**Kick-off: light-load overhead gantry robot with hand assist**

An integrator needs a three-axis overhead gantry robot for a customer's handling cell, with a hand-guided load assist in the same frame. The robot does the repeat moves. An operator takes over odd parts without a second machine on the floor. We expect to build 20 a year, each adapted to its site.

**Robot**
- Payload 50 kg including the tool; 1 m/s horizontally, 0.5 m/s vertically.
- Working travel at least 2.3 m along, 3.0 m across and 1.6 m vertically. The tool flange must come down to 1.6 m above the floor or lower.
- Return to a taught point within 0.5 mm.
- Tool face ISO 9409-1-160-6-M10, with air and signals. Tools hang up to 0.4 m below it and must clear the parked assist.

**Hand assist**
- Gripper and part together 15 kg; travel at least 2.6 m along, 3.0 m across and 0.5 m vertically.
- Gripper face ISO 9409-1-100-6-M8.
- Nobody may work inside while the robot can drive, or under an arm held only by a brake.

**Site**
- Concrete floor, 5.5 x 5.5 m free, 6.6 m clear height. Nothing may load the walls or roof.
- Total mass at most 2.5 t. No piece longer than 5.5 m, because everything comes in by truck and is erected on site.
- Dry, dusty hall, two shifts a day.
- Supply 380 V three-phase, 3 kW. The control cabinet stands apart and plugs in.

**Cost**
Aim for a factory cost of EUR 45,000, without cabinet, gripper and tool.

**Means**
We have a general machine-building shop with machining, fabrication, sheet work, assembly and finishing. Foundries, forges, moulders, extruders, gear cutters, heat treaters and automation suppliers are within reach.

Please come back with a layout, the sizing behind it and an honest list of what still needs testing.

# The design

## What moves, and what it weighs

I budget 400 kg for the bridge, 135 kg for the carriage, 110 kg for the vertical ram and 50 kg for tool and part. X, along the runways, therefore moves 695 kg; Y moves 295 kg and Z lifts 160 kg, or 160 × 9.81 = 1,570 N. These masses are estimates until the first machine is weighed.

The other load cases are a 1 m/s run into the end buffers, and a person working below a raised ram.

## Layout: four columns, one bridge, one long ram

| Choice | Taken | Rejected, and why |
|---|---|---|
| Support | Four bolted columns, two runways | Roof suspension: the site forbids it |
| Vertical axis | One-piece ram | Telescopic ram: a second guide and drive stage, which 6.6 m of headroom makes unnecessary |
| Horizontal drive | Rack and pinion | Ball screw: a 32 mm screw over 3.4 m whirls near 530 rpm; a 20 mm lead needs 3,000 rpm |
| X drive | A motor on each side | One side only: 1,390 N × 2.25 m over blocks 0.4 m apart puts 7.8 kN into the guides |
| Assist lift | Spring balancer, for now (see the trade-offs) | Powered hoist: another motor and its drive, for 15 kg |

Columns stand 4,500 mm apart across and 4,400 mm along. Travel between buffers is 3,200 mm in X, 3,610 mm in Y and 1,889 mm in Z. Switches and soft limits take 210, 210 and 40 mm of that.

## Keeping a long reach stiff

The bridge is a 177.8 × 304.8 mm tube with a 4.76 mm wall. With 295 kg at mid-span it sags FL³/48EI = 0.5 mm. A 177.8 mm square tube would sag 1.6 mm and couldn't carry two rails 230 mm apart. The ram hangs 220 mm in front of the beam's middle, so the beam must also resist twist; a closed section suits that.

Each runway is a 127 × 241.3 mm tube. With the carriage at one side it carries about 470 kg and sags about 1.5 mm as a simple beam. Its bolted ends reduce that. Both sags repeat with position, so taught points absorb them for one load; 50 kg more or less shifts the flange about 0.15 mm.

The ram is a 101.6 mm square tube. At full reach its flange lies 1,991 mm below the middle of the lower guide blocks. Accelerating 50 kg at 2 m/s² takes 100 N, which bends the bare tube FL³/3EI = 0.45 mm; the ram's own inertia adds about 0.3 mm. A 76 mm tube with a 3 mm wall would bend 1.6 mm under the 100 N alone. The ram still needs settling time before a precise placement. So does the frame: 1,390 N sways four free columns about 1.4 mm, less with their ties. Both times have to be measured.

## One pinion for four drives

All drives use a module 2 helical pinion with 30 teeth, which travels 200 mm a turn. One pinion design keeps gear-cutting batches at 80 a year.

Force = motor torque × ratio × 0.95 / 31.8 mm:

| Axis | Drive | Rated force | Need |
|---|---|---|---|
| X | 2 × 750 W, 10:1 | 1,430 N | 695 kg × 2 m/s² = 1,390 N |
| Y | 750 W, 10:1 | 710 N | 295 kg × 2 m/s² = 590 N |
| Z | 1.2 kW, 20:1 | 2,280 N | 1,570 N held continuously |

The 750 W motor at 20:1 would give Z only 1,430 N, less than its weight. Each 750 W rotor acts like another 2.9 kg cm² / (3.18 mm)² = 29 kg on its axis. That takes X to about 1,500 N, and one X motor to about 1,000 N with the carriage at its end. Both exceed the rated force, but the threefold peak covers the short ramps. The motors' heating over the cell's cycle has to be worked out. All axes reach their speed at 3,000 rpm. Z's rated 76 N m at the gearhead is below its 110 N m rating. Its 8 N m brake is 3.2 times the 2.5 N m that the loaded ram puts on the motor.

X and Y gearheads sit on slotted plates, and a push screw sets the mesh. The Z gearhead lies over the beam and reaches its pinion through a coupled shaft. A separate bearing plate carries the pinion, so the mesh is set and dowelled there. The gearhead is tightened last, where the shaft has centred it.

## Stopping without breaking the frame

At peak torque X has 4,280 N and, rotors included, stops from 1 m/s in about 88 mm. Its overtravel switches trip 100 mm before the buffers. With the carriage at one end, one motor has to stop about 500 kg, rotor included, and needs about 117 mm, so the buffer takes the remainder. Switch, bus and drive delays add 1 mm per millisecond.

I design for 14 kN in each X buffer. Its force curve must still show that it absorbs 250 J (500 kg at 1 m/s) within that. The 31.75 mm stop upright, above its rib, sees 14,000 × 74 / 14,940 = 69 MPa. Its front foot bolts see about 18 kN each, which calls for class 8.8 (34 kN proof); the runway wall under the stop has yet to be calculated. If two columns share one runway's blow as free cantilevers, each sees 7,000 × 3,440 / 180,000 = 134 MPa, against 235 MPa yield. Anchor pull must be checked for each slab.

## Letting a person in

The assist runs on two aluminium crane tracks hung below the runways. Its twin girders carry a trolley and a sliding mast, and it parks at the rear. The ram crosses its level, so the two must never move together:

- A spring-applied lock holds the parked assist. The robot runs only while this lock reports locked.
- A second lock holds the ram up. The ram is set down on its 16 mm bolt before the assist or the gate is released: 1,570 N on a 5 kN lock.
- A fail-safe switch limits X to 2,590 mm of working travel unless the ram is up and locked. The tool flange is then about 200 mm from the assist, and a stop from full speed can use more than half of that. After a 117 mm stop, about 80 ms remain for delays, which must be established before release.

With the ram locked, its flange is about 550 mm above the girders' highest parts, enough for a 0.4 m tool.

## Making twenty a year

Volume and cost rule out patterns and dies. Stock tube and plate are welded, then machined only where alignment matters. Each site's lengths are sawn to suit; longer spans need new sums for sag and sway.

| Pieces | Material | Process and what it asks |
|---|---|---|
| Columns, runways, ties, beam, ram | S235 | Sawn tube with welded plates; bolted joints for transport |
| Rail and rack seats | S235 bar and angle | Welded on, stress-relieved, then milled about 3.4 mm deep, with a shoulder to locate each rail or rack |
| Carriage plate, shelf | S235 | Laser-cut 19.05 mm plate, welded; seats milled about 2 mm deep |
| Cheeks beside the ram | S235 bar | Sawn, grooved for the blocks, dowelled after alignment |
| Trays, guards | S235 sheet | Laser-cut and folded |
| Pinions | 42CrMo4 | Turned, broached, hobbed, induction-hardened; bore and bearing seat ground |
| Assist tracks, girders | 6063-T6 | Stock crane extrusion, sawn and drilled |
| Mast foot | 6061-T6 | Turned and drilled |
| Mast guide, piston | Acetal | Milled; play takes up tube tolerance |

Rails, blocks, racks, gearheads, servos, locks, trolleys and balancer are bought.

## Twelve lines to a moving bridge

Cables and air enter by two sockets and an air port on the rear left column. Twelve lines pass through the X chain, six continue through the Y chain, and tool air and signals descend through the Z chain and ram. The X and Y chains are fixed at mid-stroke, which keeps them short.

For two-shift duty in dust, two pumps feed 16 outlets: twelve guide blocks and four felt pinions that oil the racks.

## Building and servicing it

Columns are levelled first, then the runways go on and get their rails, racks and stops, followed by the top ties. The assist is hung before the side ties close the frame. The bridge is lowered onto its blocks and its X drives are meshed. The carriage is built round the ram, squared, dowelled and hung on the bridge. The Y drive, switches and chains follow.

X and Y drives lift off as units once their plate screws are out and the push screw is backed off. The ram must be supported before any Z drive work.

## Check against the brief

| Target | Verdict |
|---|---|
| Robot travel 2.3 × 3.0 × 1.6 m | Met: 2.59 × 3.40 × 1.85 m; X gains 0.4 m with the ram locked up |
| Flange down to 1.6 m | Met: 1.38 m |
| 50 kg; 1, 1 and 0.5 m/s | Met by calculation; no motor speed in reserve |
| Return within 0.5 mm | To be tested; tooth play alone is 0.18 mm, a 50 kg load change about 0.15 mm |
| Tool 0.4 m long clears assist | Met: about 0.55 m |
| Assist travel 2.6 × 3.0 × 0.5 m | Met: 2.9 × 3.4 × 0.6 m |
| Assist load 15 kg | Not yet met with grippers under about 7 kg: 30 kg balancer less 13 kg of mast leaves 17 kg, so just 2 kg for their ballast. The air balancer must carry mast, gripper and part, 28 kg by estimate, without ballast |
| Safe access | To be tested, with the safety controller and the site's own fence and gate |
| 5.5 × 5.5 m, 6.6 m high | Met: about 4.95 × 5.0 m, 6.0 m |
| 2.5 t | To be weighed; estimates run from 2.0 to 2.25 t |
| Pieces under 5.5 m | Met: bridge about 4.85 m |
| No load on walls or roof | Met: everything stands on the floor |
| Tool and gripper faces | Met: both ISO patterns, with air and signals at the robot's |
| 380 V, 3 kW | To be tested: the motors total 3.45 kW, so the controller must limit combined acceleration |
| Dust, two shifts | To be tested; the life of guides, gears and welds must be calculated first |
| EUR 45,000 | Not costed, and quotes are needed before release; stock sections and shared pinions serve it, an air balancer adds to it |

The trade-offs I accept, except where I name a change (the model doesn't have these changes yet: it still has the spring balancer, and lacks the track bracing and the assist end stops sized for a blow at walking pace):

- The balancer needs at least 22 kg on its rope, so a gripper lighter than about 9 kg needs ballast. Its drum must be locked before a part is released. If that is forgotten, the mast springs up at the operator, so before release an air balancer must replace it, with one setting for the empty gripper and one matched to each part. It must hold its load if the air fails, and the gripper may open only once the part is set down and the empty setting is on. The setting may change only while the gripper holds a part that is set down, or the mast would spring up or drop. The air balancer's place beside the mast, air line, weight and price have to be worked out.
- The assist's hanger rods are unbraced. I estimate that they survive end-stop blows up to 0.7 m/s; this needs a test. An operator walks faster than that, so before release the tracks must be braced to the runways, along and across, for a blow at walking pace, and the assist's end stops sized for it too, as braced tracks no longer swing with the blow.
- A tool that reaches far behind the flange uses up the zone clearance and needs an earlier X limit.
- Load inertia on each X motor is about 12 times its rotor's, and 16 times with the carriage at its end, even with a high-inertia motor, so tuning needs care.

design.py (build123d, millimetres) builds the pieces and their assembly, and ends with product, the parts list, where each made piece names the folder of its shop programs. Its other words: bodies: what moves as one, the first standing still; joins: how the copies of a body hold; joints: a tree, each at 0 in the pose drawn; stops: copies that meet at the end of a range; couples: gears, screws, belts and cables; cables: drawn only; order: each copy with the way it comes from, and how far; show: about six seconds of the product at work; stands: false if it is held, hung or bolted down; mounted: what a wall, door or bench holds; yearly: how many are made in a year; spec: the ratings, loads, sizes and flows of such a product; drives: what moves each axis; tools: tool points with their payload; tolerances: datums, sizes and fits that matter, by piece. Part 1 of 5:

FILE: design.py
"""Light-load overhead gantry robot: three rack-driven servo axes, and a hand-guided assist in the same frame.

The robot's X axis runs along the runways (y here), its Y axis along the bridge (x here), its Z axis upward.
"""
import math
from collections import defaultdict
from functools import cache

from build123d import *


X, Y, Z = Vector(1, 0, 0), Vector(0, 1, 0), Vector(0, 0, 1)
BOTH = (-1, 1)
ON = (Align.CENTER, Align.CENTER, Align.MIN)
UNDER = (Align.CENTER, Align.CENTER, Align.MAX)

# ---- Stock and standard sizes
T2, T3, T5, T6, T10, T13, T16, T19, T25 = 2.28, 3.04, 4.76, 6.35, 9.53, 12.7, 15.88, 19.05, 25.4  # sheet and plate
GROUND, SEAT_CORNER, RUN_OUT = 17, 8, 10  # 19.05 plate under a seat that is machined after welding; such a seat's corners, and how far it runs past an edge
STOCK = T19 - GROUND
TUBE_R, MAST_R, THIN_WALL = 9.5, 6, 3
PITCH = {4: 0.7, 5: 0.8, 6: 1, 8: 1.25, 10: 1.5, 12: 1.75, 16: 2}
CORE = {4: 3.3, 5: 4.2, 6: 5, 8: 6.8, 10: 8.5, 12: 10.2, 16: 14}
CLEAR = {4: 4.5, 5: 5.5, 6: 6.6, 8: 9, 10: 11, 12: 13.5, 16: 18}
CAP_HEAD = {4: (7, 3), 5: (8.5, 4), 6: (10, 5), 8: (13, 6), 10: (16, 8), 12: (18, 10), 16: (24, 14)}  # ISO 4762: head, key
HEX = {6: (10, 4, 5.2), 8: (13, 5.3, 6.8), 10: (16, 6.4, 8.4), 12: (18, 7.5, 10.8), 16: (24, 10, 14.8)}  # flats, head, nut
WASHER = {8: (8.4, 16, 1.6), 10: (10.5, 20, 2), 12: (13, 24, 2.5), 16: (17, 30, 3)}  # ISO 7089
PIN, RACK_PIN, REAM = (8, 30), (6, 32), 0.2  # ISO 2338 m6 in H7 holes, and what the reamer takes
VENT = 6.6
LEAD_IN = 0.5

# ---- Columns
COL_X, COL_Y = 2250, 2200  # half of their spacing
COL, COL_WALL = 177.8, T5
FOOT, ANCHOR_AT, LEVEL_AT, ANCHOR_L = 340, 142, 102, 85  # the bonded length of the anchors lies in the slab
BASE_Z = 27
BASE_TOP = BASE_Z + T25
BASE_GUSSET, BASE_GUSSET_AT = (74, 232), 64
HEAD, HEAD_TOP, HEAD_GUSSET = 356, 3040, (80, 265)
COL_L = HEAD_TOP - T19 - BASE_TOP
COL_MID = BASE_TOP + COL_L / 2
CABLE_WAY, GROUT_HOLE, DRAIN_HOLE = 104, 220, 140
ANCHORS = [(i * ANCHOR_AT, j * ANCHOR_AT) for i in (-1, 0, 1) for j in (-1, 0, 1) if i or j]
FOOT_JACKS = [(i * LEVEL_AT, j * ANCHOR_AT) for i in BOTH for j in BOTH]
FOOT_CLAMPS = [(y, x) for x, y in FOOT_JACKS]
HEAD_BOLTS = [(i * 135, j * 110) for i in BOTH for j in BOTH]
HEAD_STUDS = [(i * 135, j * 45) for i in BOTH for j in BOTH]
HEAD_JACKS = [(i * 82, j * 150) for i in BOTH for j in BOTH]
PANEL, PANEL_Z = (380, 120), 480  # socket plate on the wall side of the rear left column
SIGNAL_AT, POWER_AT, AIR_AT, EARTH_AT, AIR_HOLE = (-80, 0), (60, 0), (160, 35), (-165, 0), 24
SOCKET_FLANGE, SOCKET_COLLAR, SOCKET_INSERT, SOCKET_CUT = (113, 45, 5), (93, 43, 29), (78, 34, 14), (86, 35)  # heavy-duty connector, size 16B
SOCKET_SCREWS = [(i * 51.5, j * 16) for i in BOTH for j in BOTH]
PORT_L, PORT_PITCH = 30, 1.5  # bulkhead fittings M16 x 1.5

# ---- Runways and ties
RUN_W, RUN_H, RUN_WALL = 127, 241.3, T5
RUN_Z = HEAD_TOP + T19
RUN_MID, RUN_TOP = RUN_Z + RUN_H / 2, RUN_Z + RUN_H
RUN_END = COL_Y + HEAD / 2 - T19
OPENING, OPENING_AT, OPENING_Z = 88, 440, 3168
RUN_WING = 100
TIE_W, TIE_H, TIE_WALL = 101.6, 127, THIN_WALL
TOP_TIE_Z, SIDE_TIE_Z = 3178, 2245
TOP_TIE_Y = RUN_END + T19 + T13 + TIE_W / 2
TOP_TIE_END = COL_X + RUN_W / 2 + 12
TOP_TIE_PLATE, TOP_TIE_RIB = (RUN_W, 234), (44, 64)
TOP_TIE_BOLTS = [(i * 38, j * 92) for i in BOTH for j in BOTH]
TIE_PAD, SIDE_TIE_PLATE, SIDE_TIE_RIB = (165, 254), (177.8, 254), (30, 170)
SIDE_TIE_BOLTS = [(i * 64, j * 94) for i in BOTH for j in BOTH]
PAD_FACE = COL_Y - COL / 2 - T16

# ---- Profile rails (ISO 12090-1, flanged blocks)
RAIL30 = dict(w=28, h=26, waist=20.5, pitch=80, screw=8, hole=9, head=14, sink=12, cap=3.3, top=42, gap=6, wide=90, body=58, flange=16, long=97.4, steel=70, holes=(52, 72), tap=10)
RAIL25 = dict(w=23, h=22, waist=16.6, pitch=60, screw=6, hole=7, head=11, sink=9, cap=2.5, top=36, gap=5.5, wide=70, body=47, flange=14, long=84, steel=58, holes=(45, 57), tap=8)
RAIL_CHAMFER, CAP_PRESS = 0.6, 0.04
# Rails and racks lie against shoulders, in seats that are milled 3.4 deep after welding. Their bars are butted from lengths that the mill takes
PAD30_BAR, PAD25_BAR, PAD30, PAD25, SEAT_PLAY = (44.45, 15.875), (38.1, 12.7), 12.5, 9.3, 0.1
OIL_FITTING, DISTRIBUTOR, OUTLET_PITCH = (9, 10), 22, 12  # push-in fitting for 4 mm tube; side of a metering block

# ---- Rack and pinion: module 2, helical, 200 mm a turn
MODULE, TEETH, FELT_TEETH, HELIX, PRESSURE, BACKLASH = 2, 30, 18, 19.528, 20, 0.18
TOOTH_PITCH = math.pi * MODULE / math.cos(math.radians(HELIX))
PINION_R, FELT_R = (n * TOOTH_PITCH / math.tau for n in (TEETH, FELT_TEETH))
RACK, RACK_PITCH_LINE, RACK_HOLE_AT, RACK_HOLE_PITCH, RACK_SINK = 24, 22, 8, 125, 7
RACK_SECTION, RACK_L, Z_RACK_L = 1000, 4000, 2400  # sold by the metre and butted
RACK_LAND = 19  # its seat ends here, clear of the pinion's tips
PINION_L, PINION_FACE, PINION_HUB, PINION_SEAT, PINION_RECESS = 58, 25, 40, (35, 14), (32, 12)
END_WASHER = (30, 4)

# ---- Drive. Its own frame: z from the carrying plate toward the pinion, x toward the rack
RACK_NEAR = 19.8
DRIVE_PLATE, DRIVE_SEAT, DRIVE_SLOT, PINION_HOLE, COUPLING_HOLE = (100, 150), (112, 158), 15, 80, 50
DRIVE_SCREWS = [(i * 28, j * 62) for i in BOTH for j in BOTH]
GEAR_FRAME, GEAR_SPIGOT, GEAR_CIRCLE, GEAR_SHOULDER, SHAFT, SHAFT_L = 90, (80, 10), 100, (30, 16), 22, 36
GEAR_L = {10: 122, 20: 157}  # by ratio
GEAR_FACE, GEAR_PEAK = -GROUND - T13, 220  # N m
GEAR_SINK = (11, 6.5)
KEY, KEY_L, KEY_DEPTH, HUB_KEYWAY = 6, 28, 3.5, 13.8  # DIN 6885 A on a 22 shaft
SERVOS = {10: dict(frame=80, spigot=(70, 3), circle=90, shaft=(19, 35), flange=9, screw=5, rotor=50, length=125),  # by their gearhead's ratio
          20: dict(frame=100, spigot=(95, 5), circle=115, shaft=(24, 45), flange=10, screw=6, rotor=45, length=214)}  # its brake holds three times the loaded ram
SOCKET_OUT, SOCKET_BACK, SOCKET_THREAD = 10, (58, 18), 8  # power and encoder sockets, from the motor's side and rear end
POWER_PLUG, M12_PLUG = (17, 22, 44), (12, 15, 38)  # thread, outside, length
FELT_AT, FELT_STUD, Z_FELT_STUD, KEYHOLE, KEYHOLE_AT = 90, 32, 15, 46, (101, 32)  # the Y axis' felt pinion lifts out through a keyhole
PUSH_LUG, PUSH_AT, PUSH_HIGH, PUSH_SCREW = (44, 24), 60, 8, 30
GUARD_L, GUARD_HOLES = 90, [(-51, -25), (-51, 25)]
GUARD = [(-66, T2 / 2), (-40, T2 / 2), (-40, 48.3), (22, 48.3)]  # middle line of its section

# ---- X axis
BRIDGE_Y = -1735
X_RAIL_L, X_PAD_L, X_RAIL_MID = 3840, 960, -240
X_BLOCK_TOP = RUN_TOP + PAD30 + RAIL30["top"]
X_UNDER = X_BLOCK_TOP - STOCK  # of the end carriages
X_BLOCKS, X_BLOCK_SEATS = (-170, 230), {-1: RAIL30["wide"] + SEAT_PLAY, 1: RAIL30["wide"] + 4}  # the left blocks set the bridge square, the right ones follow
RACK_BAR, RACK_BAR_SEAT, X_RACK_MID = (25.4, 41.275), 37.9, -300
X_RACK_SEAT = X_UNDER - RACK_NEAR - RACK
X_RACK_BACK = RUN_W / 2 + RACK_BAR[0] - RACK_LAND  # inward from the runway's middle
X_PINION_IN, X_PINION_Y = X_RACK_BACK + RACK_PITCH_LINE + PINION_R, 178
X_STOPS = (-2240, 1730)
BUFFER_FORCE = {"x": 14000, "y": 9000}  # N in one buffer, when the loaded axis runs into it at 1 m/s
STOP_PLATE, STOP_FRONT, STOP_UPRIGHT, STOP_RIB = (128, 104), 10, (200, 88.9, 31.75), (72, 90)
STOP_SCREWS = [(x, j * 30) for x in (-5, 48) for j in BOTH]
BUFFER, RAM_BUFFER = (63, 60, 12), (50, 50, 10)  # diameter, length, stud
POST_W, POST_FOOT, POST_H, POST_AXIS, POST_SCREWS = 76.2, 76.2, 152.4, 121, [(-34, -24), (-34, 24)]
POST_RIB = (55, 90)
END_Y, END_OUT, END_IN, END_WIDE, END_STEP = (-290, 360), 104, 110, 210, 60
X_OIL_Y, X_OIL_WAY, X_OIL_WAY_AT = 110, 26, (-6, 148)
X_RANGE = (X_STOPS[0] - END_Y[0] + BUFFER[1] - BRIDGE_Y, X_STOPS[1] - END_Y[1] - BUFFER[1] - BRIDGE_Y)

# ---- Bridge and Y axis; y from the beam's middle
BEAM_W, BEAM_H, BEAM_WALL, BEAM_END = 177.8, 304.8, T5, 2335
BEAM_Z = X_BLOCK_TOP + GROUND
BEAM_MID, BEAM_TOP = BEAM_Z + BEAM_H / 2, BEAM_Z + BEAM_H
BEAM_OPENING, BEAM_OPENING_AT = 75, 450
WING, WING_H, WING_HOLE, WING_HOLE_AT = 270, 192, 40, (135, 70)
Y_RAIL_L, Y_PAD_L, Y_RAIL_AT = 4320, 720, 115
Y_BLOCK_TOP = -(BEAM_W / 2 + PAD25 + RAIL25["top"])
LEDGE, LEDGE_Y = (38.1, 44.45, 12.7), -83.6  # angle that carries the rack; its seat lies clear of the root radius
Y_RACK_SEAT, Y_RACK_BACK = BEAM_TOP + PAD25, LEDGE_Y + LEDGE[0] - RACK_LAND
Y_PINION_X, Y_PINION_Y = 200, Y_RACK_BACK + RACK_PITCH_LINE + PINION_R
Y_STOP, Y_BUFFER_Y, POST_SEAT = 2070, -30, (96, 88)
PUMP_OUTLETS, PUMP_OUTLET = (-22, 0, 22), (25, 12)
PUMP_X, PUMP_FOOT, PUMP_TANK, PUMP_HEAD, PUMP_SCREWS = -2275, (96, 144, 6), (96, 185), (116, 100, 110), [(-36, -62), (36, 62)]
BRACKETS_AT = (-1930, -700, 700, 1930)
DUCT_L, DUCT_W, DUCT_H, DUCT_Y, DUCT_BRACKET = 2030, 64, 38, 138, (76, 170)
TRAY_L, TRAY_W, TRAY_H, TRAY_Y, TRAY_BRACKET = 2030, 98, 42, 135, (95, 130)

# ---- Carriage; x from the ram's middle
RAM_X, RAM_Y = 208, -220
PLATE_X, PLATE_Z = (-205, 325), (3355, 3910)
PLATE_BACK, PLATE_FRONT, PLATE_H = Y_BLOCK_TOP + STOCK, Y_BLOCK_TOP - GROUND, PLATE_Z[1] - PLATE_Z[0]
Y_BLOCKS, Y_BLOCK_ROOM = (-168, 280), 46
Y_LEDGE = BEAM_MID + Y_RAIL_AT + RAIL25["wide"] / 2 - PLATE_Z[0]  # the plate hangs by it on the upper blocks
Y_SEATS = [(PLATE_X[0] - RUN_OUT, -RUN_OUT, Y_BLOCKS[0] + Y_BLOCK_ROOM, Y_LEDGE), (Y_BLOCKS[1] - Y_BLOCK_ROOM, -RUN_OUT, PLATE_X[1] + RUN_OUT, Y_LEDGE)]
Y_RANGE = (-Y_STOP - PLATE_X[0] - RAM_X, Y_STOP - PLATE_X[1] - RAM_X)
SHELF_Z = Y_RACK_SEAT + RACK + RACK_NEAR
SHELF_X, SHELF_BACK = (-35, PLATE_X[1] - T19), 72
SHELF_SEAT = (Y_PINION_X - DRIVE_SEAT[1] / 2, Y_PINION_Y - DRIVE_SEAT[0] / 2, Y_PINION_X + DRIVE_SEAT[1] / 2, Y_PINION_Y + DRIVE_SEAT[0] / 2)
RIB_DEEP, RIB_TOP, ARM_DEEP, ARM_BACK = 140, 3900, 50, 172
CARRIAGE_PUMP = (28, -48)

# ---- Ram and Z axis
RAM, RAM_WALL = 101.6, T5
FLANGE, FLANGE_Z, RAM_TOP = (270, 250), 1384, 4050
RAM_Z = FLANGE_Z + GROUND
RAM_L = RAM_TOP - T16 - RAM_Z
RAM_MID = RAM_Z + RAM_L / 2
OVAL, OVALS_Z = (90, 42), [1770 + 350 * k for k in range(6)]
RAM_GUSSET, RAM_GUSSET_R, RAM_GUSSET_AT = (70, 100), 115, 30
TOOL_FACE = dict(circle=160, screw=10, pilot=100, deep=8)  # ISO 9409-1-160-6-M10
TOOL_WAY, TOOL_PORTS, PORT_PLATE = 64, [(-15, 0), (15, 0)], 74  # the ports lie sunk behind the face
Z_RAIL_L, Z_PAD_L, Z_RAIL_MID, Z_BLOCKS = 2640, 660, 2728, (3375, 3675)
CHEEK_IN = RAM / 2 + PAD25 + RAIL25["top"]
CHEEK_BAR, CHEEK_T, CHEEK_DEEP, CHEEK_Z = (120.65, 34.925), 31.5, 119, (3320, 3900)
CHEEK_SCREWS_Z, CHEEK_PINS_Z, CHEEK_OIL_Z = (3380, 3490, 3600, 3720), (3435, 3660), (3445, 3605)
CHEEK_LIP, CHEEK_BACK = CHEEK_BAR[1] - CHEEK_T, PLATE_FRONT + STOCK  # its lips hold the blocks sideways
CHEEK_FRONT = CHEEK_BACK - CHEEK_DEEP
CHEEK_SEATS = [(x - 21.5, -RUN_OUT, x + 21.5, PLATE_H + RUN_OUT) for x in (-112.5, 112.5)]
CHEEK_X, CHEEK_MID, CHEEK_L = CHEEK_IN + CHEEK_T / 2, sum(CHEEK_Z) / 2, CHEEK_Z[1] - CHEEK_Z[0]
Z_PINION_Z, Z_RACK_TOP = 3830, 4050
Z_DRIVE_SEAT = (-CHEEK_IN - DRIVE_SEAT[0] / 2, Z_PINION_Z - DRIVE_SEAT[1] / 2 - PLATE_Z[0], -CHEEK_IN + DRIVE_SEAT[0] / 2, PLATE_H + RUN_OUT)
Z_RACK_MID = Z_RACK_TOP - Z_RACK_L / 2
Z_RACK_BACK = -CHEEK_IN + PINION_R + RACK_PITCH_LINE
Z_RACK_SEAT = RAM_Y - RAM / 2 - PAD25
BEARING, BEARING_TRACK = (35, 55, 10), 45  # 6907
BEARING_BORE, BEARING_PRESS = BEARING[1] + 0.03, 0.015  # the outer ring slides in; the inner one sits on an m5 seat
BEARING_FACE = Z_RACK_SEAT + RACK_NEAR
BEARING_PLATE, BEARING_LIP = (-72, -76, 38, 110), 49
BEARING_AT = -GEAR_FACE - GEAR_SHOULDER[1] - PINION_SEAT[1] + BEARING[2]
BEARING_SEAT = BEARING_AT + 1
BEARING_SCREWS, BEARING_HOLE = [(-CHEEK_T / 2, j * 43) for j in BOTH], 12  # their play sets the mesh
BEARING_PINS = [(-CHEEK_T / 2, j * 61) for j in BOTH]  # reamed through plate and cheek once it is set
NOTCH_Z, NOTCH_R, GROOVE = 3744, 10, (46, 22)
NOTCH_DEEP = CHEEK_BACK - BEARING_FACE - T16
COUPLING, COLLAR = (40, 66), (28, 6)
Z_SHAFT_L = PLATE_FRONT - BEARING_FACE - SHAFT_L - 1  # from its rear end to the pinion's shoulder
Z_KEYS = (-Z_SHAFT_L + 17, SHAFT_L / 2)
STOP_POST, STOP_POST_SINK, Z_STOP_Y = (44, 80), (18, 12), -200
FLANGE_STOP, FLANGE_STOP_Y = 35, -256  # ends the stroke of the flange's buffers
CAP_X, CAP_W, CAP_HOLE, PLUG_HOLE = (-145, 250), 114, 32, 40
CAP_SCREWS = [(i * 29, j * 29) for i in BOTH for j in BOTH]
Z_RANGE = (CHEEK_Z[1] + STOP_POST[1] + RAM_BUFFER[1] - RAM_TOP, CHEEK_Z[0] - RAM_Z - RAM_BUFFER[1])

# ---- Energy chains: those of X and Y are fixed at the middle of their strokes, and each loop moves half as far as its axis
CHAIN_END, CHAIN_END_SCREWS = (40, 10), (-10, 10)  # the pair of brackets at its fixed end
CHAIN_H, CHAIN_INSIDE, CHAIN_PITCH, CHAIN_BAND, CHAIN_TAB, CHAIN_SCREWS = 36, 25, 50, 8, (30, 4), (-12, 12)
COMB, COMB_TOOTH = (7, 13.8), (8, 5, 3)  # at both ends, for the cables' ties
WIDE_CHAIN, CHAIN, CHAIN_R, Z_CHAIN_R, CHAIN_SPARE = 103, 57, 125, 75, 120
X_CHAIN_X, X_CHAIN_END = -COL_X - 195, 40
X_CHAIN_FIXED = BRIDGE_Y + X_CHAIN_END + sum(X_RANGE) / 2
X_LOOP = BRIDGE_Y + X_CHAIN_END - CHAIN_SPARE + X_RANGE[0] / 2
TROUGH_Z = X_UNDER - 2 * CHAIN_R - T2
TROUGH_L, TROUGH_W, TROUGH_H, TROUGH_JOINT, TROUGH_ARMS = 1290, 144, 42, -770, 440
TROUGHS_Y = [TROUGH_JOINT + j * TROUGH_L / 2 for j in BOTH]
TROUGH_ARM, X_CHAIN_ARM = (205, 30, 45, 130), (190, 50)  # the first: reach, depth, heel's width and height
Y_CHAIN_END = PLATE_X[0] + T19 / 2
Y_CHAIN_FIXED = RAM_X + Y_CHAIN_END + sum(Y_RANGE) / 2
Y_LOOP = RAM_X + Y_CHAIN_END + CHAIN_SPARE + Y_RANGE[1] / 2
ARM_TOP = BEAM_TOP + T2 + 2 * CHAIN_R
Z_CHAIN_X, Z_CHAIN_FIXED, Z_CHAIN_END, Z_LOOP = 205, 3525, 4030, 2435
Z_CHAIN_BACK = PLATE_FRONT - 1
Z_CHAIN_FRONT = Z_CHAIN_BACK - 2 * Z_CHAIN_R - RAM_Y  # from the ram's middle
CHAIN_BRACKET = [(Z_CHAIN_FRONT + T6 / 2, -130), (Z_CHAIN_FRONT + T6 / 2, T6 / 2), (45, T6 / 2)]
HOSE_GUIDE, HOSE_GUIDE_Z, HOSE_GUIDE_SCREWS, HOSE_EYE, HOSE_X, HOSE_Z = (96, 100), 3930, [(-32, -35), (32, -35)], 20, -10, 3924
CHAIN_BRACKET_L, CHAIN_BRACKET_BEND, CHAIN_BRACKET_SCREWS = 80, 1.5, [(-22, 20), (22, 20)]

# ---- Switches: a reference and two overtravel switches an axis; their nuts set the gap
SWITCH, SWITCH_PITCH, SWITCH_OUT, SWITCH_GAP = (12, 60), 35, 45, 2
OVERTRAVEL, Z_OVERTRAVEL, SOFT_LIMIT = 100, 15, 5  # the switches trip a stopping distance from full speed before the buffers; the controller stops before them
Z_PARKED = Z_RANGE[1] - Z_OVERTRAVEL - SOFT_LIMIT
SWITCH_BRACKET = [(T3 / 2, 32), (T3 / 2, T3 / 2), (60, T3 / 2)]
SWITCH_BRACKET_L, SWITCH_SCREWS = 105, [(-35, 21), (35, 21)]
X_SWITCHES, Y_SWITCH_X, Y_SWITCH_Z, Z_SWITCH_Z = (-170, 305), 176, 3344, 3580
X_FLAG_L, X_FLAG_TOP, X_FLAG_SCREWS = 150, 3304, [(-35, -34), (35, -34)]
X_FLAG = [(T3 / 2, -48), (T3 / 2, -T3 / 2), (102, -T3 / 2)]
X_FLAGS = (BRIDGE_Y + X_RANGE[0] + X_SWITCHES[0] + OVERTRAVEL - X_FLAG_L / 2, BRIDGE_Y + X_RANGE[1] + X_SWITCHES[1] + SWITCH_PITCH - OVERTRAVEL + X_FLAG_L / 2)
ZONE_FROM, ZONE_OUT = 2540, 22  # from here on X the ram must be up and locked, to pass over the parked assist
ZONE_FLAG, ZONE_FLAG_SCREWS = [*X_FLAG[:2], (70, -T3 / 2)], [(x, -34) for x in (-190, 0, 190)]
ZONE_FLAG_L = X_FLAGS[1] - X_FLAG_L / 2 - 1 - (BRIDGE_Y + ZONE_FROM + X_SWITCHES[1])  # the rear flag carries it on to the buffers
ZONE_FLAG_Y = BRIDGE_Y + ZONE_FROM + X_SWITCHES[1] + ZONE_FLAG_L / 2
Y_FLAG, Y_FLAG_Y, Y_FLAG_SCREWS = (150, 76, T13), -66, [(-50, 20), (50, 20)]  # its thickness keeps the steel beam out of the switches' field
Y_FLAGS = (RAM_X + Y_SWITCH_X + Y_RANGE[0] + OVERTRAVEL - Y_FLAG[0] / 2, RAM_X + Y_SWITCH_X + Y_RANGE[1] + SWITCH_PITCH - OVERTRAVEL + Y_FLAG[0] / 2)
Z_FLAG_L, Z_FLAG_X, Z_FLAG_SCREWS = 40, 54, (-28, -56)
Z_FLAG = [(-70, T3 / 2), (-T3 / 2, T3 / 2), (-T3 / 2, 54)]
Z_FLAGS = (Z_SWITCH_Z - SWITCH_PITCH - Z_RANGE[1] + Z_OVERTRAVEL - Z_FLAG_L / 2, Z_SWITCH_Z - Z_RANGE[0] - Z_OVERTRAVEL + Z_FLAG_L / 2)
IO_BOX, IO_SCREWS = (60, 170, 24), [(0, -76), (0, 76)]
IO_PORTS = [(i * 15, (k - 2) * 28) for k in range(5) for i in BOTH]
CARRIAGE_IO, BRIDGE_IO, CARRIAGE_BUS, BRIDGE_BUS = (285, 3800), (1820, BEAM_MID + 10), 9, 0

# ---- Locks: one holds the assist in its parking place, the other the ram at the top; only one is released at a time
LOCK, LOCK_FLANGE, LOCK_AXIS, LOCK_SCREWS = (40, 44, 90), (84, 10, 32), 24, [(-31, -16), (31, -16)]
LOCK_BOLT, LOCK_OUT, LOCK_STROKE, LOCK_BEVEL, LOCK_GUIDE, LOCK_COLLAR = 16, 16, 14, 35, 40, (23, 6)
LOCK_GAP, LOCK_PLAY = 7, 2  # from its nose to the catch, and from the bolt to the catching edge
CATCH, CATCH_Z, CATCH_SEAT, CATCH_SEAT_X, CATCH_SCREWS = (114, 25.4, 19.05), 1628, (64, 32), -8, (-20, 20)  # the bar under the Z rack
CATCH_X = LOCK_GAP - CHEEK_IN + CATCH[0] / 2
RAM_LOCK_Z = CATCH_Z - CATCH[1] / 2 + Z_PARKED - LOCK_PLAY - LOCK_BOLT / 2

# ---- Hand-guided assist
TRACK_W, TRACK_H, TRACK_WALL, TRACK_LIP, TRACK_SLOT, TRACK_ROOM = 76, 120, 4, 7, 22, 66
T_SLOT, T_NECK, T_LIP, T_FLOOR, TRACK_BOLT_Z, TRACK_BOLT_AT = 36, 18, 8, 95, 80, (25, 75)
TRACK_END, TRACK_Z, GIRDER_END, DROP = 2000, 2720, 2320, 55
GIRDER_Z = TRACK_Z - DROP - TRACK_H
ASSIST_Y, GIRDER_AT = 1183, 178
END_CAP_L, BUMPER_L = 70, 20
SPACER = (88.9, 63.5, THIN_WALL)
HANGERS_Y, HANGER_W, HANGER_Z, HANGER_H, HANGER_BOLT_Z, HANGER_BOLTS = (-1790, 0, 1790), 90, 2988, 158, 3115, (-28, 28)
BOLT_SLEEVE, SLEEVE_HOLE = (19.05, 2.7), 19.05  # keeps the hangers' bolts from crushing the runway
SLOT_NUT, HANGER_ROD, TIE_ROD = (140, 34.925, 15.875), 210, 460
TROLLEY_WHEEL, GUIDE_ROLLER = 56, 21.2  # 3 and 0.8 of play in the profile as it is extruded
COUNTER_ROLLER, COUNTER_GAP = 22, 0.3  # under the profile, set by its eccentric; it keeps a push on the mast from lifting a trolley
TROLLEY_L, TROLLEY_FOOT, TROLLEY_SCREWS = 120, (50, 140, 10), (-55, 55)
FESTOON_L = 76
FESTOONS_Y = [TRACK_END - BUMPER_L - FESTOON_L * (k + 0.5) for k in range(7)]
FESTOONS_X = [-2130 + 115 * k for k in range(4)]
ASSIST_X, TROLLEYS_AT, ASSIST_PLATE, ASSIST_WINDOW = -130, 230, (590, 510), (330, 110)
ASSIST_Z, MAST_WAY = GIRDER_Z - DROP - T13, 60
MAST_X, BALANCER_X, ROPE_X = 65, -100, -42  # from the plate's middle
SLEEVE, SLEEVE_L, MAST, MAST_Z, SLIDE, MAST_GUSSET = 139.7, 425, 101.6, 1085, 76.2, (56, 120)
MAST_L = ASSIST_Z - SLEEVE_L - T10 - MAST_Z
GUIDE, GUIDE_CORNER, GUIDE_SCREWS = 146, 5, [(i * 61, j * 61) for i in BOTH for j in BOTH]
GUIDE_PLAY, PISTON_PLAY = 0.95, 1.5  # take the tubes' tolerance, and the slide's paint
SLIDE_COLLAR, SEAM_RELIEF = (90, 3), (20, 3)  # its outside and inside corner; radius and depth of the piston's way for the tube's weld bead
SLIDE_Z, SLIDE_L, MAST_STROKE, PISTON_SCREWS = 1010, 952, 600, [(-26, -26), (26, 26)]
PISTON_TOP = SLIDE_Z + SLIDE_L + T10 + T19
GUIDE_Z = MAST_Z - T10 - T19
ARM_Z = SLIDE_Z - T16 - T10
MAST_FOOT = [(0, 0), (44, 0), (62, -30), (62, -75), (50, -95), (28, -95), (28, -154), (62, -154), (62, -174), (0, -174)]
FOOT_FACE, FOOT_SINK = dict(circle=100, screw=8, pilot=63, deep=6), (26, 23)  # ISO 9409-1-100-6-M8 for the gripper with its handles
BALANCER, BALANCER_Z, BALANCER_STUD, ROPE, ROPE_STOP_Z, ROPE_STUD = (180, 110), 2085, 32, 5, 1740, 23
DRUM = (2 * (ROPE_X - BALANCER_X) - ROPE, 60, 20)  # diameter, width, axle
# Buffer stops on both tracks and both girders stand before the festoon trolleys
TRACK_BUFFER, TRACK_BUFFER_AT, BUFFER_TAB, STRIKER_PAD = (40, 32, 8), (68, -82), 48, (50, 36)
TRACK_STOP_L, TRACK_STOP_WEB, TRACK_STOP_BEND, GIRDER_STOP = 140, 49, 1.5, -1720
TRACK_STOP = [(-25, TRACK_H + T10 / 2), (TRACK_STOP_WEB + T10 / 2, TRACK_H + T10 / 2), (TRACK_STOP_WEB + T10 / 2, TRACK_BUFFER_AT[1] - BUFFER_TAB / 2)]
STOP_REACH = TRACK_STOP_L / 2 + T10 + TRACK_BUFFER[1]  # from a stop's middle to its buffer's face
ASSIST_RANGE = (-TRACK_END + BUMPER_L + TROLLEY_L / 2 + GIRDER_AT - ASSIST_Y, 0)
TROLLEY_RANGE = (GIRDER_STOP + ASSIST_PLATE[0] / 2 - ASSIST_X, GIRDER_END - BUMPER_L - TROLLEY_L / 2 - TROLLEYS_AT - ASSIST_X)
MAST_RANGE = (-MAST_STROKE, MAST_Z + MAST_L - PISTON_TOP - RAM_BUFFER[1])  # with its buffer crushed, 25 are left for fingers over the rope arm
PARK_Y, PARK_LEAD_X = ASSIST_Y + GIRDER_AT + TRACK_W / 2 + STOP_REACH, 30
PARK_BOLT, PARK_NOSE = (TRACK_STOP_WEB + T10 + LOCK_AXIS, TRACK_W / 2 + STOP_REACH), T10 + LOCK_GAP - DROP  # from the rear left trolley; under the track
PARK_STRIKER_AT, PARK_SLOT = 144, (20, 42)  # the slot leaves the buffers their stroke
PARK_STRIKER = [(74, -25), (214, -25), (214, 25), (130, 25), (102, 60), (102, 175), (63, 175), (63, 41), (74, 30)]

# ---- Grommets: hole, wall, bore, flange
GROMMETS = {"Runway grommet": (OPENING, RUN_WALL, 76, 100), "Lead grommet": (20, RUN_WALL, 15, 25), "Wing grommet": (WING_HOLE, T10, 32, 48),
            "Cap grommet": (CAP_HOLE, T16, 24, 40), "Hose grommet": (HOSE_EYE, T3, 15, 25)}
GROMMET_LIP = 2.5


# ================================================================ Features that many pieces share
def at(x=0, y=0, z=0, up=Z, along=None):
    """A place: the piece's z points `up`, its x `along`."""
    return Plane((x, y, z), x_dir=along or (Y if abs(up.X) else X), z_dir=up).location


def rib_at(x, y, z, out, run):
    """A gusset's place: its foot points `out`, its long edge runs along `run`."""
    return at(x, y, z, out.cross(run), out)


def lengths(total, each):
    """The middles of the lengths that make up a run, from its +x end; the last may be short."""
    return [total / 2 - start - min(each, total - start) / 2 for start in range(0, total, each)]


def rail_holes(rail, length):
    return lengths(length, rail["pitch"])


def rack_holes(length):
    return [(length - RACK_HOLE_PITCH) / 2 - k * RACK_HOLE_PITCH for k in range(int(length // RACK_HOLE_PITCH))]


def rack_pins(length):
    """Two dowels in each length of rack, inside its outer screws."""
    screws, count = rack_holes(length), RACK_SECTION // RACK_HOLE_PITCH
    groups = [screws[k:k + count] for k in range(0, len(screws), count)]
    return [x for own in groups for x in (own[0] - RACK_HOLE_PITCH / 2, own[-1] + RACK_HOLE_PITCH / 2)]


def block_holes(rail):
    return [(i * rail["holes"][0] / 2, j * rail["holes"][1] / 2) for i in BOTH for j in BOTH]


def corners(circle):
    return [(i * circle / 8 ** 0.5, j * circle / 8 ** 0.5) for i in BOTH for j in BOTH]


def tool_holes(face):
    """A tool face to ISO 9409-1: its dowel hole on +x, then its six screws."""
    r = face["circle"] / 2
    return [(r * math.cos(math.radians(a)), r * math.sin(math.radians(a))) for a in (0, *range(30, 360, 60))]


def outlets(count):
    return [(k - (count - 1) / 2) * OUTLET_PITCH for k in range(count)]


def distributor_screws(count):
    return [i * (count * OUTLET_PITCH / 2 + 5) for i in BOTH]


def block_oiler(rail):
    return at(rail["long"] / 2 + OIL_FITTING[1], 0, (rail["h"] + rail["top"]) / 2, X)


def servo_sockets(servo):
    return [at(servo["frame"] / 2 + SOCKET_OUT, 0, back - servo["length"], X) for back in SOCKET_BACK]


def holes(d, places, depth=None):
    """Holes in the piece being built: through, or as deep as given."""
    with Locations(*places):
        Hole(d / 2, depth)


def blind_holes(d, depth, core, drilled, places):
    """Tapped or reamed holes with their core hole and the drill's point."""
    with Locations(*places):
        Cylinder(d / 2, depth, align=UNDER, mode=Mode.SUBTRACT)
        Cylinder(core / 2, drilled, align=UNDER, mode=Mode.SUBTRACT)
        with Locations((0, 0, -drilled)):
            Cone(0, core / 2, 0.3 * core, align=UNDER, mode=Mode.SUBTRACT)


def blind_threads(d, depth, places):
    blind_holes(d, depth, CORE[d], depth + 3 * PITCH[d], places)


def blind_pins(places):
    blind_holes(PIN[0], 16, PIN[0] - REAM, 16.5, places)


def box_section(w, h, wall, corner=TUBE_R):
    with BuildSketch(Plane.YZ) as section:
        RectangleRounded(w, h, corner)
        RectangleRounded(w - 2 * wall, h - 2 * wall, corner - wall, mode=Mode.SUBTRACT)
    return section.sketch


def angle_section(w, h, wall):
    with BuildSketch(Plane.YZ) as section:
        Polygon((0, 0), (w, 0), (w, wall), (wall, wall), (wall, h), (0, h), align=None)
    return section.sketch


def bent_section(points, t, inside=1):
    """Sheet along a middle line; `inside` is the bends' inside radius in thicknesses."""
    with BuildSketch(Plane.YZ) as section:
        with BuildLine():
            FilletPolyline(*points, radius=(inside + 0.5) * t)
        trace(line_width=t)
    return section.sketch


def channel(w, h, t):
    return [(t / 2 - w / 2, h), (t / 2 - w / 2, t / 2), (w / 2 - t / 2, t / 2), (w / 2 - t / 2, h)]


def tube(w, h, wall, length, corner=TUBE_R):
    with BuildPart() as part:
        extrude(box_section(w, h, wall, corner), length / 2, dir=X, both=True)
    return part.part


def plate(w, h, t, drilled=(), corner=4):
    """A rectangular plate on z = 0; drilled: (diameter, places), ..."""
    with BuildPart() as part:
        with BuildSketch():
            RectangleRounded(w, h, corner)
        extrude(amount=t)
        for d, places in drilled:
            holes(d, places)
    return part.part


def gusset(w, h, t, land=10, snipe=8):
    """A stiffener whose corner is cut off to clear the weld."""
    with BuildPart() as part:
        with BuildSketch():
            Polygon((snipe, 0), (w, 0), (w, land), (land, h), (0, h), (0, snipe), align=None)
        extrude(amount=t / 2, both=True)
    return part.part


def rail_seat(rail):
    return [i * (rail["w"] + SEAT_PLAY) / 2 for i in BOTH]


def rack_seat(edge):
    """From the shoulder at the rack's back to past the bar's edge."""
    return [edge - RACK_LAND, edge + RUN_OUT]


def sink_seat(length, flanks, floor):
    with Locations((0, flanks[0], floor)):
        Box(length, flanks[1] - flanks[0], RUN_OUT, align=(Align.CENTER, Align.MIN, Align.MIN), mode=Mode.SUBTRACT)


def rail_pad(bar, floor, rail, length):
    """Flat bar under a rail, grooved for it and tapped through."""
    with BuildPart() as part:
        Box(length, *bar, align=ON)
        sink_seat(length, rail_seat(rail), floor)
        holes(rail["screw"], [(x, 0) for x in rail_holes(rail, length)])
    return part.part


def rack_places(xs, edge):
    return [(x, edge - RACK_LAND + RACK_HOLE_AT) for x in xs]


def milled_seat(x0, y0, x1, y1, z):
    with BuildSketch(Plane.XY.offset(z)) as outline:
        with Locations(((x0 + x1) / 2, (y0 + y1) / 2)):
            RectangleRounded(x1 - x0, y1 - y0, SEAT_CORNER)
    return outline.sketch


def turned(points):
    with BuildSketch(Plane.XZ) as section:
        Polygon(*points, align=None)
    return section.sketch


def chain_end_at(inside):
    return {CHAIN: TRAY_W, WIDE_CHAIN: TROUGH_W}[inside] / 2 - T2 - CHAIN_END[1] / 2


def drive_holes(place, pinion=True):
    """What a plate needs to carry a drive, and the guard of a pinion that sits right behind it."""
    holes(PINION_HOLE if pinion else COUPLING_HOLE, [place])
    holes(8, [place * Pos(p) for p in DRIVE_SCREWS])
    if pinion:
        holes(6, [place * Pos(p) for p in GUARD_HOLES])


def gear_outline(teeth):
    """The transverse section of a helical gear, with a tooth on +x."""
    r = teeth * TOOTH_PITCH / math.tau
    alpha = math.atan(math.tan(math.radians(PRESSURE)) / math.cos(math.radians(HELIX)))
    base, root, tip = r * math.cos(alpha), r - 1.25 * MODULE, r + MODULE
    involute = lambda a: math.tan(a) - a
    half = lambda q: (TOOTH_PITCH / 2 - BACKLASH) / (2 * r) + involute(alpha) - involute(math.acos(min(base / q, 1)))
    polar = lambda q, a: (q * math.cos(a), q * math.sin(a))
    radii = [root + (tip - root) * k / 6 for k in range(7)]
    with BuildSketch() as outline:
        with BuildLine():
            for k in range(teeth):
                a, b = math.tau * k / teeth, math.tau * (k + 1) / teeth
                Spline(*[polar(q, a - half(q)) for q in radii])
                ThreePointArc(polar(tip, a - half(tip)), polar(tip, a), polar(tip, a + half(tip)))
                Spline(*[polar(q, a + half(q)) for q in reversed(radii)])
                ThreePointArc(polar(root, a + half(root)), polar(root, (a + b) / 2), polar(root, b - half(root)))
        make_face()
    return outline.face()


def helical_teeth(teeth, z, face):
    """Left-hand teeth from z upward; at half the face width a tooth stands on +x."""
    twist = -360 * face * math.tan(math.radians(HELIX)) / (teeth * TOOTH_PITCH)
    return Solid.extrude_linear_with_rotation(Pos(0, 0, z) * Rot(0, 0, -twist / 2) * gear_outline(teeth), (0, 0, z), (0, 0, face), twist)


def keyseats(places):
    with BuildSketch(Plane.ZY.offset(KEY_DEPTH - SHAFT / 2)) as seats:
        with Locations(*[(z, 0) for z in places]):
            SlotOverall(KEY_L, KEY)
    return seats.sketch


# ================================================================ Columns
def make_column():
    return tube(COL, COL, COL_WALL, COL_L)


def make_cable_column():
    with BuildPart() as part:
        extrude(box_section(COL, COL, COL_WALL), COL_L / 2, dir=X, both=True)
        face = at(PANEL_Z - COL_MID, -COL / 2, 0, -Y)
        holes(OPENING, [face * Pos(p) for p in (SIGNAL_AT, POWER_AT)], 2 * COL_WALL)
        holes(AIR_HOLE, [face * Pos(AIR_AT)], 2 * COL_WALL)
    return part.part


def make_socket_plate():
    with BuildPart() as part:
        with BuildSketch():
            RectangleRounded(*PANEL, 8)
            with Locations(SIGNAL_AT, POWER_AT):
                RectangleRounded(*SOCKET_CUT, 2, mode=Mode.SUBTRACT)
        extrude(amount=T16)
        blind_threads(4, 8, [(at_x + x, y, T16) for at_x, _ in (SIGNAL_AT, POWER_AT) for x, y in SOCKET_SCREWS])
        holes(16, [AIR_AT])
        holes(8, [EARTH_AT])
    return part.part


def make_floor_plate():
    return plate(FOOT, FOOT, T19, [(CLEAR[16], ANCHORS), (16, FOOT_CLAMPS), (GROUT_HOLE, [(0, 0)])])


def make_base_plate():
    return plate(FOOT, FOOT, T25, [(20, ANCHORS), (CLEAR[16], FOOT_CLAMPS), (16, FOOT_JACKS), (DRAIN_HOLE, [(0, 0)])])


def make_base_gusset():
    return gusset(*BASE_GUSSET, T13)


def make_head_plate():
    return plate(HEAD, HEAD, T19, [(CLEAR[16], HEAD_BOLTS), (16, HEAD_STUDS), (12, HEAD_JACKS), (CABLE_WAY, [(0, 0)])])


def make_head_gusset():
    return gusset(*HEAD_GUSSET, T13)


def make_tie_pad():
    return plate(*TIE_PAD, T16, [(12, SIDE_TIE_BOLTS)])


# ================================================================ Runways and ties
def runway_holes():
    holes(OPENING, [at(i * OPENING_AT, 0, OPENING_Z - RUN_MID, Y) for i in BOTH])
    holes(SLEEVE_HOLE, [at(y + d, 0, HANGER_BOLT_Z - RUN_MID, Y) for y in HANGERS_Y for d in HANGER_BOLTS])


def make_left_runway():
    with BuildPart() as part:
        extrude(box_section(RUN_W, RUN_H, RUN_WALL), RUN_END, dir=X, both=True)
        runway_holes()
        holes(OPENING, [(COL_Y, 0, -RUN_H / 2)], 2 * RUN_WALL)
        holes(GROMMETS["Lead grommet"][0], [(PARK_Y, -PARK_LEAD_X, -RUN_H / 2)], 2 * RUN_WALL)
    return part.part


def make_right_runway():
    with BuildPart() as part:
        extrude(box_section(RUN_W, RUN_H, RUN_WALL), RUN_END, dir=X, both=True)
        runway_holes()
        flags = [(y + a, b) for y in X_FLAGS for a, b in X_FLAG_SCREWS] + [(ZONE_FLAG_Y + a, b) for a, b in ZONE_FLAG_SCREWS]
        holes(4, [at(y, -RUN_W / 2, X_FLAG_TOP + b - RUN_MID, -Y) for y, b in flags], 2 * RUN_WALL)
    return part.part


def make_bolt_sleeve():
    with BuildPart() as part:
        with BuildSketch(Plane.YZ):
            Circle(BOLT_SLEEVE[0] / 2)
            Circle(BOLT_SLEEVE[0] / 2 - BOLT_SLEEVE[1], mode=Mode.SUBTRACT)
        extrude(amount=RUN_W / 2, both=True)
    return part.part


def make_runway_foot():
    return plate(HEAD, HEAD, T19, [(20, HEAD_BOLTS + HEAD_STUDS), (CABLE_WAY, [(0, 0)])])


def make_runway_end_plate():
    with BuildPart() as part:
        with BuildSketch():
            half = [(HEAD / 2, 0), (HEAD / 2, 8), (RUN_W / 2, RUN_WING), (RUN_W / 2, RUN_H)]
            Polygon(*half, *[(-x, y) for x, y in reversed(half)], align=None)
        extrude(amount=T19)
        holes(12, [(x, TOP_TIE_Z - RUN_Z + y) for x, y in TOP_TIE_BOLTS])
    return part.part


def make_x_rail_pad():
    return rail_pad(PAD30_BAR, PAD30, RAIL30, X_PAD_L)


def make_x_rack_bar():
    edge = RACK_BAR[0] / 2
    with BuildPart() as part:
        Box(RACK_SECTION, *RACK_BAR, align=ON)
        sink_seat(RACK_SECTION, rack_seat(edge), RACK_BAR_SEAT)
        blind_threads(6, 11, [(x, y, RACK_BAR_SEAT) for x, y in rack_places(rack_holes(RACK_SECTION), edge)])
        holes(RACK_PIN[0], rack_places(rack_pins(RACK_SECTION), edge))
    return part.part


def make_stop_seat():
    return plate(*STOP_PLATE, T13, [(10, STOP_SCREWS)])


def make_stop_foot():
    return plate(*STOP_PLATE, T16, [(CLEAR[10], STOP_SCREWS)])


def make_stop_upright():
    with BuildPart() as part:
        Box(*STOP_UPRIGHT, align=ON)
    return part.part


def make_stop_rib():
    return gusset(*STOP_RIB, T10)


def make_top_tie():
    return tube(TIE_W, TIE_H, TIE_WALL, 2 * TOP_TIE_END)


def make_tie_cap():
    return plate(TIE_W, TIE_H, T3, [(VENT, [(0, 14 - TIE_H / 2)])], TUBE_R)


def make_top_tie_plate():
    return plate(*TOP_TIE_PLATE, T13, [(CLEAR[12], TOP_TIE_BOLTS)])


def make_top_tie_rib():
    return gusset(*TOP_TIE_RIB, T6)


def make_side_tie():
    return tube(TIE_W, TIE_H, TIE_WALL, 2 * (PAD_FACE - T13))


def make_side_tie_plate():
    return plate(*SIDE_TIE_PLATE, T13, [(CLEAR[12], SIDE_TIE_BOLTS), (CLEAR[12], [(0, 0)])])  # the middle hole vents the tube


def make_side_tie_rib():
    return gusset(*SIDE_TIE_RIB, T6, land=8)


def make_trough_arm():
    reach, deep, heel, high = TROUGH_ARM
    with BuildPart() as part:
        with BuildSketch():
            Polygon((0, -deep), (heel, -deep), (reach, -12), (reach, 0), (heel, 0), (12, high), (0, high), align=None)
        extrude(amount=T10 / 2, both=True)
    return part.part


def make_chain_trough():
    with BuildPart() as part:
        extrude(bent_section(channel(TROUGH_W, TROUGH_H, T2), T2), TROUGH_L / 2, dir=X, both=True)
        holes(CLEAR[6], [at(X_CHAIN_FIXED - TROUGHS_Y[1] + x, 0, T2 + CHAIN_H / 2 + 4, Y) for x in CHAIN_END_SCREWS])
    return part.part


def runway_flag(section, length, screws):
    with BuildPart() as part:
        extrude(bent_section(section, T3), length / 2, dir=X, both=True)
        holes(CLEAR[4], [at(x, 0, z, Y) for x, z in screws])
    return part.part


def make_x_flag():
    return runway_flag(X_FLAG, X_FLAG_L, X_FLAG_SCREWS)


def make_zone_flag():
    return runway_flag(ZONE_FLAG, ZONE_FLAG_L, ZONE_FLAG_SCREWS)


# ================================================================ Bridge
def make_bridge_beam():
    with BuildPart() as part:
        extrude(box_section(BEAM_W, BEAM_H, BEAM_WALL), BEAM_END, dir=X, both=True)
        holes(BEAM_OPENING, [at(i * BEAM_OPENING_AT, 0, 0, Y) for i in BOTH])
        holes(4, [(x + a, Y_FLAG_Y + b, -BEAM_H / 2) for x in Y_FLAGS for a, b in Y_FLAG_SCREWS], 2 * BEAM_WALL)
        holes(4, [at(BRIDGE_IO[0] + b, BEAM_W / 2, BRIDGE_IO[1] - BEAM_MID, Y) for _, b in IO_SCREWS], 2 * BEAM_WALL)
    return part.part

def make_beam_end_plate():
    with BuildPart() as part:
        with BuildSketch():
            half = [(WING, 0), (WING, 10), (BEAM_W / 2, WING_H), (BEAM_W / 2, BEAM_H)]
            Polygon(*half, *[(-x, y) for x, y in reversed(half)], align=None)
        extrude(amount=T10)
        holes(BEAM_OPENING, [(0, BEAM_H / 2)])
        holes(WING_HOLE, [(i * WING_HOLE_AT[0], WING_HOLE_AT[1]) for i in BOTH])
    return part.part


def end_carriage_seats(hand):
    """The blocks' groove underneath and the drive's seat on top, as (x0, y0, x1, y1, z)."""
    under, top = (0, GROUND) if hand < 0 else (GROUND, 0)
    return [(-X_BLOCK_SEATS[hand] / 2, END_Y[0] - RUN_OUT, X_BLOCK_SEATS[hand] / 2, END_Y[1] + RUN_OUT, under),
            (X_PINION_IN - DRIVE_SEAT[0] / 2, X_PINION_Y - DRIVE_SEAT[1] / 2, X_PINION_IN + DRIVE_SEAT[0] / 2, END_Y[1] + RUN_OUT, top)]


def end_carriage(hand, switches):
    """x runs inward from the rail; the right-hand one lies turned over."""
    with BuildPart() as part:
        with BuildSketch() as outline:
            Polygon((-END_OUT, END_Y[0]), (END_IN, END_Y[0]), (END_IN, END_STEP), (END_WIDE, END_STEP), (END_WIDE, END_Y[1]), (-END_OUT, END_Y[1]), align=None)
            fillet(outline.vertices(), 10)
        extrude(amount=T19)
        for seat in end_carriage_seats(hand):
            extrude(milled_seat(*seat), STOCK, mode=Mode.SUBTRACT)
        holes(CLEAR[10], [(b, y + a) for y in X_BLOCKS for a, b in block_holes(RAIL30)])
        holes(10, [(b, y + way * a) for y, way in zip(END_Y, BOTH) for a, b in POST_SCREWS])
        drive = at(X_PINION_IN, X_PINION_Y, 0, -Z, -X)
        drive_holes(drive)
        holes(CLEAR[10], [drive * Pos(PINION_R - FELT_R, FELT_AT)])
        holes(4, [(x, X_OIL_Y) for x in distributor_screws(3)])
        holes(X_OIL_WAY, [X_OIL_WAY_AT])
        if switches:
            blind_threads(6, 12, [at(-END_OUT, y + a, T19 / 2, -X) for y in switches for a, _ in SWITCH_SCREWS])
    return part.part


def make_left_end_carriage():
    return end_carriage(-1, ())


def make_right_end_carriage():
    return end_carriage(1, X_SWITCHES)


def make_y_rail_pad():
    return rail_pad(PAD25_BAR, PAD25, RAIL25, Y_PAD_L)


def make_y_rack_ledge():
    with BuildPart() as part:
        extrude(angle_section(*LEDGE), RACK_SECTION / 2, dir=X, both=True)
        sink_seat(RACK_SECTION, rack_seat(LEDGE[0]), PAD25)
        holes(6, rack_places(rack_holes(RACK_SECTION), LEDGE[0]))
        holes(RACK_PIN[0], rack_places(rack_pins(RACK_SECTION), LEDGE[0]))
    return part.part


def make_post_seat():
    return plate(*POST_SEAT, T13, [(10, [(x + POST_FOOT / 2, y) for x, y in POST_SCREWS])])


def make_pump_seat():
    return plate(*PUMP_FOOT[:2], T10, [(6, PUMP_SCREWS)])


def make_buffer_post():
    with BuildPart() as part:
        extrude(angle_section(POST_FOOT, POST_H, T19), POST_W / 2, dir=X, both=True)
        holes(CLEAR[10], [(b, -a) for a, b in POST_SCREWS])
        holes(BUFFER[2], [at(0, 0, POST_AXIS, Y)])
    return part.part


def make_post_rib():
    return gusset(*POST_RIB, T13)


def make_push_lug():
    return plate(*PUSH_LUG, T13, [(8, [(0, PUSH_HIGH - PUSH_LUG[1] / 2)])], corner=1)


def make_duct_bracket():
    return plate(*DUCT_BRACKET, T6)


def make_cable_duct():
    with BuildPart() as part:
        extrude(bent_section(channel(DUCT_W, DUCT_H, T2), T2), DUCT_L / 2, dir=X, both=True)
    return part.part


def make_tray_bracket():
    return gusset(*TRAY_BRACKET, T10, snipe=12)


def make_chain_tray():
    with BuildPart() as part:
        extrude(bent_section(channel(TRAY_W, TRAY_H, T2), T2), TRAY_L / 2, dir=X, both=True)
        holes(CLEAR[6], [at(Y_CHAIN_FIXED + TRAY_L / 2 + x, 0, T2 + CHAIN_H / 2 + 4, Y) for x in CHAIN_END_SCREWS])
    return part.part


def make_x_chain_arm():
    return plate(*X_CHAIN_ARM, T10, [(6, [(50 - X_CHAIN_ARM[0] / 2 + x, 0) for x in CHAIN_SCREWS])])


def make_y_flag():
    return plate(*Y_FLAG, [(CLEAR[4], Y_FLAG_SCREWS)])


def make_switch_bracket():
    with BuildPart() as part:
        extrude(bent_section(SWITCH_BRACKET, T3), SWITCH_BRACKET_L / 2, dir=X, both=True)
        holes(CLEAR[6], [at(x, 0, z, Y) for x, z in SWITCH_SCREWS])
        holes(SWITCH[0] + 0.5, [(k * SWITCH_PITCH, SWITCH_OUT) for k in (-1, 0, 1)] + [(0, ZONE_OUT)])
    return part.part


# ================================================================ Drives
def make_drive_plate():
    with BuildPart() as part:
        with BuildSketch():
            RectangleRounded(*DRIVE_PLATE, 6)
            Circle(GEAR_SPIGOT[0] / 2, mode=Mode.SUBTRACT)  # takes the spigot of a 90 frame gearhead
        extrude(amount=T13)
        chamfer([e for e in part.edges().filter_by(GeomType.CIRCLE).group_by(Axis.Z)[0] if e.radius > 30], LEAD_IN)
        with BuildSketch():
            with Locations(*DRIVE_SCREWS):
                SlotOverall(DRIVE_SLOT, CLEAR[8])
        extrude(amount=T13, mode=Mode.SUBTRACT)
        with Locations(*[(x, y, T13) for x, y in corners(GEAR_CIRCLE)]):
            CounterBoreHole(CLEAR[6] / 2, GEAR_SINK[0] / 2, GEAR_SINK[1])
    return part.part


def make_pinion():
    teeth, seat, hub, bore, recess = PINION_L - PINION_FACE, (PINION_SEAT[0] + BEARING_PRESS) / 2, PINION_HUB / 2, SHAFT / 2, PINION_RECESS[0] / 2
    with BuildPart() as part:
        revolve(turned([(0, 0), (seat - LEAD_IN, 0), (seat, LEAD_IN), (seat, PINION_SEAT[1]), (hub, PINION_SEAT[1]), (hub, teeth - 1), (hub + 1, teeth), (0, teeth)]), Axis.Z)
        add(helical_teeth(TEETH, teeth, PINION_FACE))
        floor = PINION_L - PINION_RECESS[1]
        revolve(turned([(0, 0), (bore + LEAD_IN, 0), (bore, LEAD_IN), (bore, floor), (recess, floor), (recess, PINION_L), (0, PINION_L)]), Axis.Z, mode=Mode.SUBTRACT)
        Box(HUB_KEYWAY, KEY, PINION_L, align=(Align.MIN, Align.CENTER, Align.MIN), mode=Mode.SUBTRACT)
    return part.part


def make_end_washer():
    with BuildPart() as part:
        Cylinder(END_WASHER[0] / 2, END_WASHER[1], align=ON)
        Hole(CLEAR[8] / 2)
    return part.part


def make_pinion_guard():
    with BuildPart() as part:
        extrude(bent_section(GUARD, T2), GUARD_L / 2, dir=X, both=True)
        holes(CLEAR[6], [(y, x) for x, y in GUARD_HOLES])
    return part.part


def make_z_shaft():
    r, collar = SHAFT / 2 - 0.005, COLLAR[0] / 2
    with BuildPart() as part:
        revolve(turned([(0, -Z_SHAFT_L), (r - 1, -Z_SHAFT_L), (r, 1 - Z_SHAFT_L), (r, -COLLAR[1]), (collar, -COLLAR[1]), (collar, 0), (r, 0), (r, SHAFT_L - 1), (r - 1, SHAFT_L), (0, SHAFT_L)]), Axis.Z)
        extrude(keyseats(Z_KEYS), KEY, dir=X, mode=Mode.SUBTRACT)
        blind_threads(8, 19, [(0, 0, SHAFT_L)])
    return part.part


def make_bearing_plate():
    x0, y0, x1, y1 = BEARING_PLATE
    with BuildPart() as part:
        with BuildSketch():
            with Locations(((x0 + x1) / 2, (y0 + y1) / 2)):
                RectangleRounded(x1 - x0, y1 - y0, 6)
        extrude(amount=-T16)
        CounterBoreHole(BEARING_LIP / 2, BEARING_BORE / 2, BEARING_SEAT)  # seat of a 6907 bearing
        chamfer([e for e in part.edges().filter_by(GeomType.CIRCLE).group_by(Axis.Z)[-1] if e.radius > 20], LEAD_IN)
        holes(BEARING_HOLE, BEARING_SCREWS)
        holes(PIN[0], BEARING_PINS)
        holes(10, [(PINION_R - FELT_R, FELT_AT)])
        holes(6, GUARD_HOLES)
    return part.part


# ================================================================ Carriage
def cheek_pins():
    return [(i * CHEEK_X, z - PLATE_Z[0]) for i in BOTH for z in CHEEK_PINS_Z]
